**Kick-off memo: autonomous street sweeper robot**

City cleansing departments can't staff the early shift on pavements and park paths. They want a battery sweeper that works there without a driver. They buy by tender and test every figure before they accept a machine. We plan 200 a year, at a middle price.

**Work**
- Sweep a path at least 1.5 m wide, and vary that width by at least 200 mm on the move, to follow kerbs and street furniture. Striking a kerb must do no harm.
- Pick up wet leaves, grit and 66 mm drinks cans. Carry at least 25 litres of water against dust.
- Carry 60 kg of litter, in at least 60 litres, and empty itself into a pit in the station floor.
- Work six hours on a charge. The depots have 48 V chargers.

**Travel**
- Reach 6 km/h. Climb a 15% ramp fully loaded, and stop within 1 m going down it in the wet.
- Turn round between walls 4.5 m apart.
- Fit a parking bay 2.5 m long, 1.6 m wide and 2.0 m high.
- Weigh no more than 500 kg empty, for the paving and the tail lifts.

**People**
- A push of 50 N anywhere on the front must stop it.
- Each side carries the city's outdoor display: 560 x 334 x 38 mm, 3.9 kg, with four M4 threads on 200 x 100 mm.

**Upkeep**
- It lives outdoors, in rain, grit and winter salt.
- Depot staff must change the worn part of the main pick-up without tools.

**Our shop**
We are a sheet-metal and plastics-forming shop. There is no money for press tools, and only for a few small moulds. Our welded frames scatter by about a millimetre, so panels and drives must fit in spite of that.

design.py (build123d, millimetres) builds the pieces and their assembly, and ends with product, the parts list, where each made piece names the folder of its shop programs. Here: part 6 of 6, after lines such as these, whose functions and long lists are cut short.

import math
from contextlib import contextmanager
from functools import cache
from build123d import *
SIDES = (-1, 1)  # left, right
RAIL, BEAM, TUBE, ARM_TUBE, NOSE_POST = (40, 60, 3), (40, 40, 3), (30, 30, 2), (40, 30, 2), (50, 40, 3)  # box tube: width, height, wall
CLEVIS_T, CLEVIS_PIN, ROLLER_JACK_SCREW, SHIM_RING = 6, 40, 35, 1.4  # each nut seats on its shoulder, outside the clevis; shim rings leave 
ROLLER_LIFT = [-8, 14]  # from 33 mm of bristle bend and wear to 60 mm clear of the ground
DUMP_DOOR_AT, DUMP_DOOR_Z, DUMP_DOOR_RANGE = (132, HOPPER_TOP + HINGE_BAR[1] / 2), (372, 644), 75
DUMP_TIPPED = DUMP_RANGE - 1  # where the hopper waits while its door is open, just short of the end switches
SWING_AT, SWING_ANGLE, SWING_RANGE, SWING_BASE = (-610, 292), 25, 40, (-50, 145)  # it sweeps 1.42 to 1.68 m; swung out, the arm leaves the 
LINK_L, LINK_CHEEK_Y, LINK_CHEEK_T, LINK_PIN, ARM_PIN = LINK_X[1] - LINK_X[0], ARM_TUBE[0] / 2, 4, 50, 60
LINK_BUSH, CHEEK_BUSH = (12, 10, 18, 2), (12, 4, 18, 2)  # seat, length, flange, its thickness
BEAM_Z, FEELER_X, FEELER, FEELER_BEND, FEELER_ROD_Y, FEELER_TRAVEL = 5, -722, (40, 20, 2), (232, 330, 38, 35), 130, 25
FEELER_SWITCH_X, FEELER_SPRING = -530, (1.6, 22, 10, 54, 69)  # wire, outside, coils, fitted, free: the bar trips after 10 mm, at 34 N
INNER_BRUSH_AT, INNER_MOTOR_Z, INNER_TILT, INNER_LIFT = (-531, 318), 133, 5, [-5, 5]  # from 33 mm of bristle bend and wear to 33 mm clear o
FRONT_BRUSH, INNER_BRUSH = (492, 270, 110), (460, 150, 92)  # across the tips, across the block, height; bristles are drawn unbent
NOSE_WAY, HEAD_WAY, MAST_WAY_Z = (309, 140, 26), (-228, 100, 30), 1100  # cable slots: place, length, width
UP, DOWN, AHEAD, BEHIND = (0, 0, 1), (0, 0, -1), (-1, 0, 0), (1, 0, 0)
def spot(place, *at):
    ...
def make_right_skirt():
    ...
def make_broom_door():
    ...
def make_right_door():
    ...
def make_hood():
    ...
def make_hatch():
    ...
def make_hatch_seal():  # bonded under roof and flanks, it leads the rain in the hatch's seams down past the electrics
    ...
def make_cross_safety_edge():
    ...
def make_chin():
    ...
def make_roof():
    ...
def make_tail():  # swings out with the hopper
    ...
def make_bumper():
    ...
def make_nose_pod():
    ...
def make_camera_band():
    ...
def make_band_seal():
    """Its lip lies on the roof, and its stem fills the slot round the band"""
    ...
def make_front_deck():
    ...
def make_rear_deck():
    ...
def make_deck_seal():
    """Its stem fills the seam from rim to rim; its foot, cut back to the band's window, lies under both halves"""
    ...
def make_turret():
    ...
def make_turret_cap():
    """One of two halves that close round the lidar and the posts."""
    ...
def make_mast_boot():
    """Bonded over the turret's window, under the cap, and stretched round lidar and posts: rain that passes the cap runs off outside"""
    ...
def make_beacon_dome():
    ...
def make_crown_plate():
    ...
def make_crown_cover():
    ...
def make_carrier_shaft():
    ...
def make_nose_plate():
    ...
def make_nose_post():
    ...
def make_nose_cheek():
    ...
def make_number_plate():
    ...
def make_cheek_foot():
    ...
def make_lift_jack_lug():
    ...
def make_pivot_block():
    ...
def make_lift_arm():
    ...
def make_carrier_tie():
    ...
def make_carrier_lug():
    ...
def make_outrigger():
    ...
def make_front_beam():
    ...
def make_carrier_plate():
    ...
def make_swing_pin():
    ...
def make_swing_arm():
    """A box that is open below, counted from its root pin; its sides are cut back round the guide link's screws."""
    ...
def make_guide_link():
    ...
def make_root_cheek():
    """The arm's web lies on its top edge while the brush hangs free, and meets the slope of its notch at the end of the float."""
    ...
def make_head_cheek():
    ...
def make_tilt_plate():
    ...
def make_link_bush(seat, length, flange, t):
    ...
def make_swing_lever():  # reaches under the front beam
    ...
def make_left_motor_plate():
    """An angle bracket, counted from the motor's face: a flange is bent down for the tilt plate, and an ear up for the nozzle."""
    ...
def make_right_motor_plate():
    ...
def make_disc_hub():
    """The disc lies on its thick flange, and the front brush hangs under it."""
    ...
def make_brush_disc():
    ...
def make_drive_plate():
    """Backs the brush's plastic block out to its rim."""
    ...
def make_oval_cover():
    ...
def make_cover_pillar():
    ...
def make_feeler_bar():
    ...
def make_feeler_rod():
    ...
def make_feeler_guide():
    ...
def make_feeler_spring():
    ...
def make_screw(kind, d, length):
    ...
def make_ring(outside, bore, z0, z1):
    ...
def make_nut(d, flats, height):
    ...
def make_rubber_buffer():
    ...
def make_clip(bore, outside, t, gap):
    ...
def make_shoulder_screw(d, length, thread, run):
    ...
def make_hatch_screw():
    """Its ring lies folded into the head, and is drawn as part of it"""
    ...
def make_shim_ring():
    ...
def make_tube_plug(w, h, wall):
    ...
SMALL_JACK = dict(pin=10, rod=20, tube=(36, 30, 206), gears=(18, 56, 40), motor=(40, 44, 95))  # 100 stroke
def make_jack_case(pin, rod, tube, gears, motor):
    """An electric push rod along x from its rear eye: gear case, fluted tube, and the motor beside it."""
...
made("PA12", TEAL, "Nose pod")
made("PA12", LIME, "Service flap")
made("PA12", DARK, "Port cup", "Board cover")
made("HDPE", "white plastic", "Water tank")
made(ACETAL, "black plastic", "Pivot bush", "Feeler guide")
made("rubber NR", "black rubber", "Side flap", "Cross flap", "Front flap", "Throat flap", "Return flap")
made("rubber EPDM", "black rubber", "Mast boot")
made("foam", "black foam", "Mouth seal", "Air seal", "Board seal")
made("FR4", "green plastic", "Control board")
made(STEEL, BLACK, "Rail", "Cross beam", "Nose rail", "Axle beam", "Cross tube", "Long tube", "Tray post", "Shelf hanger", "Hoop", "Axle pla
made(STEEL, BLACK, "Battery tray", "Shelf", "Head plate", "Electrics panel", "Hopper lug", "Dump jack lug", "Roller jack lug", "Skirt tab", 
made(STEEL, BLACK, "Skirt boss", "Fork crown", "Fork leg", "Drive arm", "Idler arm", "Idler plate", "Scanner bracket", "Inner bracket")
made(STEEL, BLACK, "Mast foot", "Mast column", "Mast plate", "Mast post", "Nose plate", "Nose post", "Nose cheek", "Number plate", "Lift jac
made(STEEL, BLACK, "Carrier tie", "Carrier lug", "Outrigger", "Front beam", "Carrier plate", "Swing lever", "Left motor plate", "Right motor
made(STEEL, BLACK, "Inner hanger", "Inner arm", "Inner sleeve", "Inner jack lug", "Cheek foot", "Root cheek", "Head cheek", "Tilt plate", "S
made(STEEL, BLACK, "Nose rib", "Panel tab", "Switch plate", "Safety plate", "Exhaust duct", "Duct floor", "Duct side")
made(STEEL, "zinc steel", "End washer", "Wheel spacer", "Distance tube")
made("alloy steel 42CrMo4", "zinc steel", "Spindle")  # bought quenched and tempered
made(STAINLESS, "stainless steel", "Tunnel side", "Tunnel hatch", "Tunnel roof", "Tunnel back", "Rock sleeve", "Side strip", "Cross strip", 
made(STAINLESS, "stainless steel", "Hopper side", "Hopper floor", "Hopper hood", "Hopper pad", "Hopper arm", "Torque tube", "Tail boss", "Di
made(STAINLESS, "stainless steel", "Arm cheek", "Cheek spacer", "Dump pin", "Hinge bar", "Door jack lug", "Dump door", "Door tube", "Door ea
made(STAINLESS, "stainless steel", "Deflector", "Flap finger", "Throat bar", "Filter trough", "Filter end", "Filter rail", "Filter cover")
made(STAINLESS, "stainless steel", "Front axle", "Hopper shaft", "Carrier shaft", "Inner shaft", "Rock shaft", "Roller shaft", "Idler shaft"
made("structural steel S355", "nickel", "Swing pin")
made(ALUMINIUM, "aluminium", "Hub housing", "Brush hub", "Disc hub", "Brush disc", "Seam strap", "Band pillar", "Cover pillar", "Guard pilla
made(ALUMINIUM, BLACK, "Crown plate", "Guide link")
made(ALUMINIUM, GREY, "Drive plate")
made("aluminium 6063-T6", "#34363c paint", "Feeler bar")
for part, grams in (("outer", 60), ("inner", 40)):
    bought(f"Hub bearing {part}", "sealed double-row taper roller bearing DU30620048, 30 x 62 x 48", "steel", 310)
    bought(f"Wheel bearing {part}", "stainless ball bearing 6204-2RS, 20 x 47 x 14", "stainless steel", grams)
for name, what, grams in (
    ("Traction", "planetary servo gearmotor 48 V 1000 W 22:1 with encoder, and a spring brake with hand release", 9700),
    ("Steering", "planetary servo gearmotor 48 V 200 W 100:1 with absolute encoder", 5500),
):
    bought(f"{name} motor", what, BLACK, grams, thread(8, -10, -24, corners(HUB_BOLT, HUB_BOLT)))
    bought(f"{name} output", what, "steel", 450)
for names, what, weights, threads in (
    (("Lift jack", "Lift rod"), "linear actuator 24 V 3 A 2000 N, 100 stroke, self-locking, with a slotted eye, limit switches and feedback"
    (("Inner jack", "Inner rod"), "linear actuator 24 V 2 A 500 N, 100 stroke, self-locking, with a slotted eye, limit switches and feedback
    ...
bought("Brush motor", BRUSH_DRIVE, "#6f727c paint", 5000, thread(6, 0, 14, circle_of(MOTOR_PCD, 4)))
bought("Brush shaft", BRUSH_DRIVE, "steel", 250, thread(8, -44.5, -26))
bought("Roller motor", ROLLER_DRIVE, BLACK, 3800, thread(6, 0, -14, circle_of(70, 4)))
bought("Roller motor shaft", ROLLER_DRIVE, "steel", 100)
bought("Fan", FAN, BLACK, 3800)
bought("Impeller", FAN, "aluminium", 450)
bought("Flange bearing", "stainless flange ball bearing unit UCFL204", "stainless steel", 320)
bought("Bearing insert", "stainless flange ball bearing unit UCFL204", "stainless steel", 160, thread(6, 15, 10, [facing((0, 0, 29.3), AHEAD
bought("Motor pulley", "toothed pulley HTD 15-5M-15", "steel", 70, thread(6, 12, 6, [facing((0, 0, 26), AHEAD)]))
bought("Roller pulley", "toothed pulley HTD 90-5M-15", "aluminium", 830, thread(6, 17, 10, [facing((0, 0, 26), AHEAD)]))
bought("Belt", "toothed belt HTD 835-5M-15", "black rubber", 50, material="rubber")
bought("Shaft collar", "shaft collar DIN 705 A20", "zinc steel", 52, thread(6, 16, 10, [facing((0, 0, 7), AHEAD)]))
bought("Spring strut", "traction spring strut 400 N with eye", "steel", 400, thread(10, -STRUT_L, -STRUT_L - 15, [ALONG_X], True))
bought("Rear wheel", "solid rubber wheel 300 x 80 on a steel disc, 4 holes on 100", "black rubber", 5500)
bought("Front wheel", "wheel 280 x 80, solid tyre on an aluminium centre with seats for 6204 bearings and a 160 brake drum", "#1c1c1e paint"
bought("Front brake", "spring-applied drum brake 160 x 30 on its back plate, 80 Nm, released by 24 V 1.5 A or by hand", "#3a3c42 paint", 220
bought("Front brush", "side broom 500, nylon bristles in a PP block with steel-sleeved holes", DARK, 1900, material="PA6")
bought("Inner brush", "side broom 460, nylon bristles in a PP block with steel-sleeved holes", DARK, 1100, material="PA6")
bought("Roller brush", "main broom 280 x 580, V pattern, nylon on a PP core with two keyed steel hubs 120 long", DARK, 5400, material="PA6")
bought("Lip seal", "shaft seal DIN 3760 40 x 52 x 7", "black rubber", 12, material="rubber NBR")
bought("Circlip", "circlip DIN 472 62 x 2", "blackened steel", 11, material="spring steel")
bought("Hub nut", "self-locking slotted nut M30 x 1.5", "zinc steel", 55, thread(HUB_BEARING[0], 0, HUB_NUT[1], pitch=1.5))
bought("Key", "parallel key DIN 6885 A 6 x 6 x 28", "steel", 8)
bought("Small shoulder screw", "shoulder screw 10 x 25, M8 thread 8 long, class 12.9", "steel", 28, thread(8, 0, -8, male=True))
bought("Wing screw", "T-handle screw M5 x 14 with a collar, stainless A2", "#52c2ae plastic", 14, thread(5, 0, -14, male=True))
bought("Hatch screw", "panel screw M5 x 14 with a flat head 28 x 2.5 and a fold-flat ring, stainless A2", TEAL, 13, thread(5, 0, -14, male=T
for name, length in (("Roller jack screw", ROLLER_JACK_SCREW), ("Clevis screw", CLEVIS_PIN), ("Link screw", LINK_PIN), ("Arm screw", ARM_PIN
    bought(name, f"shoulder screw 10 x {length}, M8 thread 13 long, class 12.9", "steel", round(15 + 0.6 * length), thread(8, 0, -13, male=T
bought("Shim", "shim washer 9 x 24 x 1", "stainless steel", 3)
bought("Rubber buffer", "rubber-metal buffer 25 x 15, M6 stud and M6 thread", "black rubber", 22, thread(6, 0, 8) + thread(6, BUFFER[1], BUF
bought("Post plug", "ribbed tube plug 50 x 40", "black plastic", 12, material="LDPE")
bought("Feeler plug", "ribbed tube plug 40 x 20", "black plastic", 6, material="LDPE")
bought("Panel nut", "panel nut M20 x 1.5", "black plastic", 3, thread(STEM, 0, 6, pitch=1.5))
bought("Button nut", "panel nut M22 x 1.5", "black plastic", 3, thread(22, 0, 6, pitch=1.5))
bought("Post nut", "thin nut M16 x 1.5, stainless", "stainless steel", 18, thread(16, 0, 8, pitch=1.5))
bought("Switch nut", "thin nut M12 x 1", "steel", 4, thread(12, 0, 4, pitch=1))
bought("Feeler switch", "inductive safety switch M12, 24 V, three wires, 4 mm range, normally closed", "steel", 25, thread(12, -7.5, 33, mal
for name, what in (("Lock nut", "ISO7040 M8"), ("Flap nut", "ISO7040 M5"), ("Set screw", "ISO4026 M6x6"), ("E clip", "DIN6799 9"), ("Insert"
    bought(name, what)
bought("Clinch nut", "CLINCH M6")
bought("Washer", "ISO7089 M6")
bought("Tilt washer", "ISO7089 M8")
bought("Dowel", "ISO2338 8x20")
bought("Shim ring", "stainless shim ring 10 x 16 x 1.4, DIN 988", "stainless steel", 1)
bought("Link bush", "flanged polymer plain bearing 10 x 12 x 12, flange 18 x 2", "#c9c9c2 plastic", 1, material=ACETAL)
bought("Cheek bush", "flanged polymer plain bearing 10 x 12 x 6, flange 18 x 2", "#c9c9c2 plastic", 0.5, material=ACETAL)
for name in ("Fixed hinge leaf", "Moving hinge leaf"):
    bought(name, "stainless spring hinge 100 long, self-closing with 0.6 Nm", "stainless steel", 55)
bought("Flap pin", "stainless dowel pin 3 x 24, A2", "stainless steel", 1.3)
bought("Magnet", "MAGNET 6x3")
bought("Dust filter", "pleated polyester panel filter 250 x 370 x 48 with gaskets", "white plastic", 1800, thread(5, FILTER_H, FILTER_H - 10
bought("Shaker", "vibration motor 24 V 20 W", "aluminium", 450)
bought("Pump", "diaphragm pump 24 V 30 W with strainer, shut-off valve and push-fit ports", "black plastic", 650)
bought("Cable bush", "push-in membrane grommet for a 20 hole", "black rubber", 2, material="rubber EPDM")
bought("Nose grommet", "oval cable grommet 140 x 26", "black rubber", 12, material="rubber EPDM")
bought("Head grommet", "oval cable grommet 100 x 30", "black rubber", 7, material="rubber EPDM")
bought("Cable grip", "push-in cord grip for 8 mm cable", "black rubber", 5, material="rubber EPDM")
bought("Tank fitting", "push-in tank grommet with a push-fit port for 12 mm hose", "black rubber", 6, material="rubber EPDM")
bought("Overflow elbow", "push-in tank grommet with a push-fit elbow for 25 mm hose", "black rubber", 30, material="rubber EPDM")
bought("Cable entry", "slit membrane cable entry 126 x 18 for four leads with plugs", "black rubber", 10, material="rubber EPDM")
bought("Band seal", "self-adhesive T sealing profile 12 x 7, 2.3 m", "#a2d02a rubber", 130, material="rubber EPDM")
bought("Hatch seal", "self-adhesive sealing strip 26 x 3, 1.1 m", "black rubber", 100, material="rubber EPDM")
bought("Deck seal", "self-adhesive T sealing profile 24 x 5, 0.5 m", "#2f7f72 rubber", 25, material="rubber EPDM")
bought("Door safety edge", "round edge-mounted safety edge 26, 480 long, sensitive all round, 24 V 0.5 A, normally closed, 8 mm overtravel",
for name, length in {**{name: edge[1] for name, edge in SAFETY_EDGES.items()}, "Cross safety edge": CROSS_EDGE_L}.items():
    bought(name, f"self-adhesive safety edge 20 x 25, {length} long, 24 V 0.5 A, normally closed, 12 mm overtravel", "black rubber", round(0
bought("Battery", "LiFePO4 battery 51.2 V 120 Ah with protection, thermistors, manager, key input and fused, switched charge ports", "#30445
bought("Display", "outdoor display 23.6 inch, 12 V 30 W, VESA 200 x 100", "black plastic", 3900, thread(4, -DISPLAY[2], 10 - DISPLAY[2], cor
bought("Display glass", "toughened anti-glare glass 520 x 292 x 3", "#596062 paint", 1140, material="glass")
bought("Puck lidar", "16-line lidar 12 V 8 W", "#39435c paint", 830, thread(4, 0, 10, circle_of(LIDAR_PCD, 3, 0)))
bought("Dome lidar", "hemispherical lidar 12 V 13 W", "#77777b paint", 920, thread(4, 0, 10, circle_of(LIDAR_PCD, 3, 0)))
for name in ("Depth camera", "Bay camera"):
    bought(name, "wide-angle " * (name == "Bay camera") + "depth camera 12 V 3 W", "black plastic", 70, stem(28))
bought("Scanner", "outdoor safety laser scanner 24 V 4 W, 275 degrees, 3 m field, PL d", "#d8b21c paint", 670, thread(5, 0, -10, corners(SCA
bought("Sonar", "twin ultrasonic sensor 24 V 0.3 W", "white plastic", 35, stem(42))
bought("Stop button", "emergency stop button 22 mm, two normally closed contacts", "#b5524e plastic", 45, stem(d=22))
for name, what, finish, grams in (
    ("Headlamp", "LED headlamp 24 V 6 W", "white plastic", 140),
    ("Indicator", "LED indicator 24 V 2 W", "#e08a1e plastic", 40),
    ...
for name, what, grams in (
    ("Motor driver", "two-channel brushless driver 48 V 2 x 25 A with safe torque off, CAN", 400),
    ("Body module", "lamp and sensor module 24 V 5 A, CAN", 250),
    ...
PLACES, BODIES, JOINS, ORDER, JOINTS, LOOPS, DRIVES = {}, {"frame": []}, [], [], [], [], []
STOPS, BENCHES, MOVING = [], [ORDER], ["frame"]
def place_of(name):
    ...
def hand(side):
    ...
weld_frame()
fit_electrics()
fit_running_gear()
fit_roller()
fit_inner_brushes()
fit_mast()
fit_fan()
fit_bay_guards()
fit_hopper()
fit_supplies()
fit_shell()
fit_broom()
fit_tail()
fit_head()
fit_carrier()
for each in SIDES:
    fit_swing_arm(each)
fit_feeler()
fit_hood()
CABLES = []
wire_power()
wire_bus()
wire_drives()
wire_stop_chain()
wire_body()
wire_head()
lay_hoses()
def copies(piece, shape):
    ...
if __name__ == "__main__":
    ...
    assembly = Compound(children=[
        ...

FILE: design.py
        *copies("Right skirt", make_right_skirt()),  # Right skirt
        *copies("Broom door", make_broom_door()),  # Broom door
        *copies("Right door", make_right_door()),  # Right door
        *copies("Roof", make_roof()),  # Roof
        *copies("Hatch seal", make_hatch_seal()),  # Hatch seal
        *copies("Chin", make_chin()),  # Chin
        *copies("Tail", make_tail()),  # Tail
        *copies("Bumper", make_bumper()),  # Bumper
        *copies("Cross safety edge", make_cross_safety_edge()),  # Cross safety edge
        *copies("Tail lamp", make_fitting(FITTINGS["Indicator"])),  # Tail lamp
        *copies("Dock contact", make_fitting(FITTINGS["Contact"])),  # Dock contact
        *copies("Camera band", make_camera_band()),  # Camera band
        *copies("Camera", make_fitting(FITTINGS["Camera"])),  # Camera
        *copies("Band seal", make_band_seal()),  # Band seal
        *copies("Turret", make_turret()),  # Turret
        *copies("Beacon lamp", make_fitting(FITTINGS["Beacon lamp"])),  # Beacon lamp
        *copies("Beacon dome", make_beacon_dome()),  # Beacon dome
        *copies("Turret cap", make_turret_cap()),  # Turret cap
        *copies("Insert", make_ring(6, 5, -8, 0)),  # Insert
        *copies("Rear deck", make_rear_deck()),  # Rear deck
        *copies("Deck seal", make_deck_seal()),  # Deck seal
        *copies("Mast boot", make_mast_boot()),  # Mast boot
        *copies("Front deck", make_front_deck()),  # Front deck
        *copies("Antenna", make_fitting(FITTINGS["Antenna"])),  # Antenna
        *copies("Radio dome", make_fitting(FITTINGS["Dome"])),  # Radio dome
        *copies("Rain sensor", make_fitting(FITTINGS["Dome"])),  # Rain sensor
        *copies("Stop button", make_fitting(FITTINGS["Stop button"], d=22)),  # Stop button
        *copies("Button nut", make_nut(22, 28, 6)),  # Button nut
        *copies("Crown plate", make_crown_plate()),  # Crown plate
        *copies("Dome lidar", make_lidar(DOME_LIDAR)),  # Dome lidar
        *copies("Post nut", make_nut(16, 24, 8)),  # Post nut
        *copies("Crown cover", make_crown_cover()),  # Crown cover
        *copies("Nose plate", make_nose_plate()),  # Nose plate
        *copies("Lift jack lug", make_lift_jack_lug()),  # Lift jack lug
        *copies("Nose post", make_nose_post()),  # Nose post
        *copies("Nose grommet", make_slot_grommet(*NOSE_WAY[1:], 8)),  # Nose grommet
        *copies("Post plug", make_tube_plug(*NOSE_POST)),  # Post plug
        *copies("Front beam", make_front_beam()),  # Front beam
        *copies("Lift arm", make_lift_arm()),  # Lift arm
        *copies("Pivot block", make_pivot_block()),  # Pivot block
        *copies("Carrier tie", make_carrier_tie()),  # Carrier tie
        *copies("Carrier lug", make_carrier_lug()),  # Carrier lug
        *copies("Outrigger", make_outrigger()),  # Outrigger
        *copies("Carrier plate", make_carrier_plate()),  # Carrier plate
        *copies("Swing pin", make_swing_pin()),  # Swing pin
        *copies("Clevis screw", make_shoulder_screw(10, CLEVIS_PIN, 8, 13)),  # Clevis screw
        *copies("Carrier shaft", make_carrier_shaft()),  # Carrier shaft
        *copies("Swing arm", make_swing_arm()),  # Swing arm
        *copies("Root cheek", make_root_cheek()),  # Root cheek
        *copies("Head cheek", make_head_cheek()),  # Head cheek
        *copies("Guide link", make_guide_link()),  # Guide link
        *copies("Tilt plate", make_tilt_plate()),  # Tilt plate
        *copies("Link bush", make_link_bush(*LINK_BUSH)),  # Link bush
        *copies("Cheek bush", make_link_bush(*CHEEK_BUSH)),  # Cheek bush
        *copies("Arm screw", make_shoulder_screw(10, ARM_PIN, 8, 13)),  # Arm screw
        *copies("Tilt washer", make_ring(16, 8.4, 0, 1.6)),  # Tilt washer
        *copies("Bolt M8x16", make_screw("Bolt", 8, 16)),  # Bolt M8x16
        *copies("Shim ring", make_shim_ring()),  # Shim ring
        *copies("Link screw", make_shoulder_screw(10, LINK_PIN, 8, 13)),  # Link screw
        *copies("Swing lever", make_swing_lever()),  # Swing lever
        *copies("Left motor plate", make_left_motor_plate()),  # Left motor plate
        *copies("Right motor plate", make_right_motor_plate()),  # Right motor plate
        *copies("Disc hub", make_disc_hub()),  # Disc hub
        *copies("Drive plate", make_drive_plate()),  # Drive plate
        *copies("Cable grip", make_cable_grip()),  # Cable grip
        *copies("Nozzle", make_fitting(FITTINGS["Nozzle"])),  # Nozzle
        *copies("Brush disc", make_brush_disc()),  # Brush disc
        *copies("Front brush", make_disc_brush(*FRONT_BRUSH)),  # Front brush
        *copies("Swing jack", make_jack_case(**SMALL_JACK)),  # Swing jack
        *copies("Swing rod", make_jack_rod(0, 20, 160)),  # Swing rod
        *copies("Spring strut", make_spring_strut()),  # Spring strut
        *copies("Cover pillar", make_cover_pillar()),  # Cover pillar
        *copies("Feeler guide", make_feeler_guide()),  # Feeler guide
        *copies("Feeler spring", make_feeler_spring()),  # Feeler spring
        *copies("Feeler rod", make_feeler_rod()),  # Feeler rod
        *copies("E clip", make_clip(9, 18.5, 1.1, 7.6)),  # E clip
        *copies("Rubber buffer", make_rubber_buffer()),  # Rubber buffer
        *copies("Feeler bar", make_feeler_bar()),  # Feeler bar
        *copies("Cap screw M6x8", make_screw("Cap screw", 6, 8)),  # Cap screw M6x8
        *copies("Feeler plug", make_tube_plug(*FEELER)),  # Feeler plug
        *copies("Switch nut", make_nut(12, 17, 4)),  # Switch nut
        *copies("Feeler switch", make_ring(12, 0, -7.5, 33)),  # Feeler switch
        *copies("Oval cover", make_oval_cover()),  # Oval cover
        *copies("Hood", make_hood()),  # Hood
        *copies("Headlamp", make_fitting(FITTINGS["Headlamp"])),  # Headlamp
        *copies("Indicator", make_fitting(FITTINGS["Indicator"])),  # Indicator
        *copies("Nose pod", make_nose_pod()),  # Nose pod
        *copies("Hatch", make_hatch()),  # Hatch
        *copies("Hatch screw", make_hatch_screw()),  # Hatch screw
        *copies("Number plate", make_number_plate()),  # Number plate
        *copies("Nose cheek", make_nose_cheek()),  # Nose cheek
        *copies("Cheek foot", make_cheek_foot()),  # Cheek foot
        *copies("Cap screw M6x10", make_screw("Cap screw", 6, 10)),  # Cap screw M6x10
    ])

    SWEEPING = [f"{hand(s)} {row} brush" for s in SIDES for row in ("front", "inner")]
    RAISED = {"roller lift": ROLLER_LIFT[1], "left inner lift": INNER_LIFT[1], "right inner lift": INNER_LIFT[1]}
    product = {
        "name": "Autonomous street sweeper",
        "yearly": 200,
        "pieces": PIECES,
        "bodies": BODIES,
        "joins": JOINS,
        "joints": sorted(JOINTS, key=lambda j: list(BODIES).index(j["moves"])),
        "loops": LOOPS,
        "drives": DRIVES,
        "stops": STOPS + [{"joint": "feeler", "at": 0, "between": ["E clip-5", "Front beam-1"]}, {"joint": "feeler", "at": FEELER_TRAVEL, "between": ["Rubber buffer-1", "Feeler guide-1"]}],
        "couples": [{"follows": "roller", "drive": "roller motor", "between": ["Roller pulley-1", "Motor pulley-1"], "belt": "Belt-1"}],
        "followers": [{"joint": "mouth flap", "between": ["Mouth flap-1", "Flap finger-1"], "toward": 1}],
        "springs": [{"copy": f"Feeler spring-{k + 1}", "from": ["feeler", spot(p)], "to": ["carrier", spot(p, 0, 0, FEELER_SPRING[3])]} for k, p in enumerate(PLACES["Feeler spring"])],
        "rolls": {"along": AHEAD, "wheels": [["left wheel", "Rear wheel-1"], ["right wheel", "Rear wheel-2"], ["front wheel", "Front wheel-1"]]},
        "tools": [{"on": "Hopper floor-1", "at": [430, 0, 400], "payload_kg": 60}],
        "carries": [{"on": ["Hopper floor-1"], "newtons": 600}, {"on": ["Water tank-1"], "newtons": 300}],
        "tolerances": {"together": [["Idler plate", "Idler arm"]]},  # their dowel holes are reamed through both
        "cables": CABLES,
        "order": ORDER,
        "show": [
            {"move": {"carrier lift": -17.8, "left swing": SWING_RANGE, "right swing": SWING_RANGE}, "seconds": 0.8},
            {"move": {"roll": 400, "roller motor": 4320, "fan": 2160, **dict.fromkeys(SWEEPING, 450)}, "seconds": 1.2, "steady": True},
            {"move": {"roll": 700, "roller motor": 6480, "fan": 3600, **dict.fromkeys(SWEEPING, 720), "carrier lift": -20.6, "left swing": 0, "right float": 18.5}, "seconds": 0.9, "steady": True},
            {"move": {"carrier lift": -17.8, "right float": 0}, "seconds": 0.3},
            {"move": {"carrier lift": 0, "right swing": 0, **RAISED, "steering": 45}, "seconds": 0.8},
            {"move": {"dump": DUMP_TIPPED, "steering": 0}, "seconds": 1.2},
            {"move": {"dump door": DUMP_DOOR_RANGE}, "seconds": 0.6},
            {"move": {"dump door": 0}, "seconds": 0.5},
            {"move": {"dump": 0, **dict.fromkeys(RAISED, 0)}, "seconds": 1},
        ],
        "spec": {
            "grams": 375000,
            "volts": 48,
            "run_hours": 6,
            "flows": [{"of": "water", "bar": 0.02, "in": spot(place_of("Tank fitting-1"), 0, 0, 12), "out": spot(place_of("Tank fitting-2"), 0, 0, 12), "bore": 6}],
        },
    }
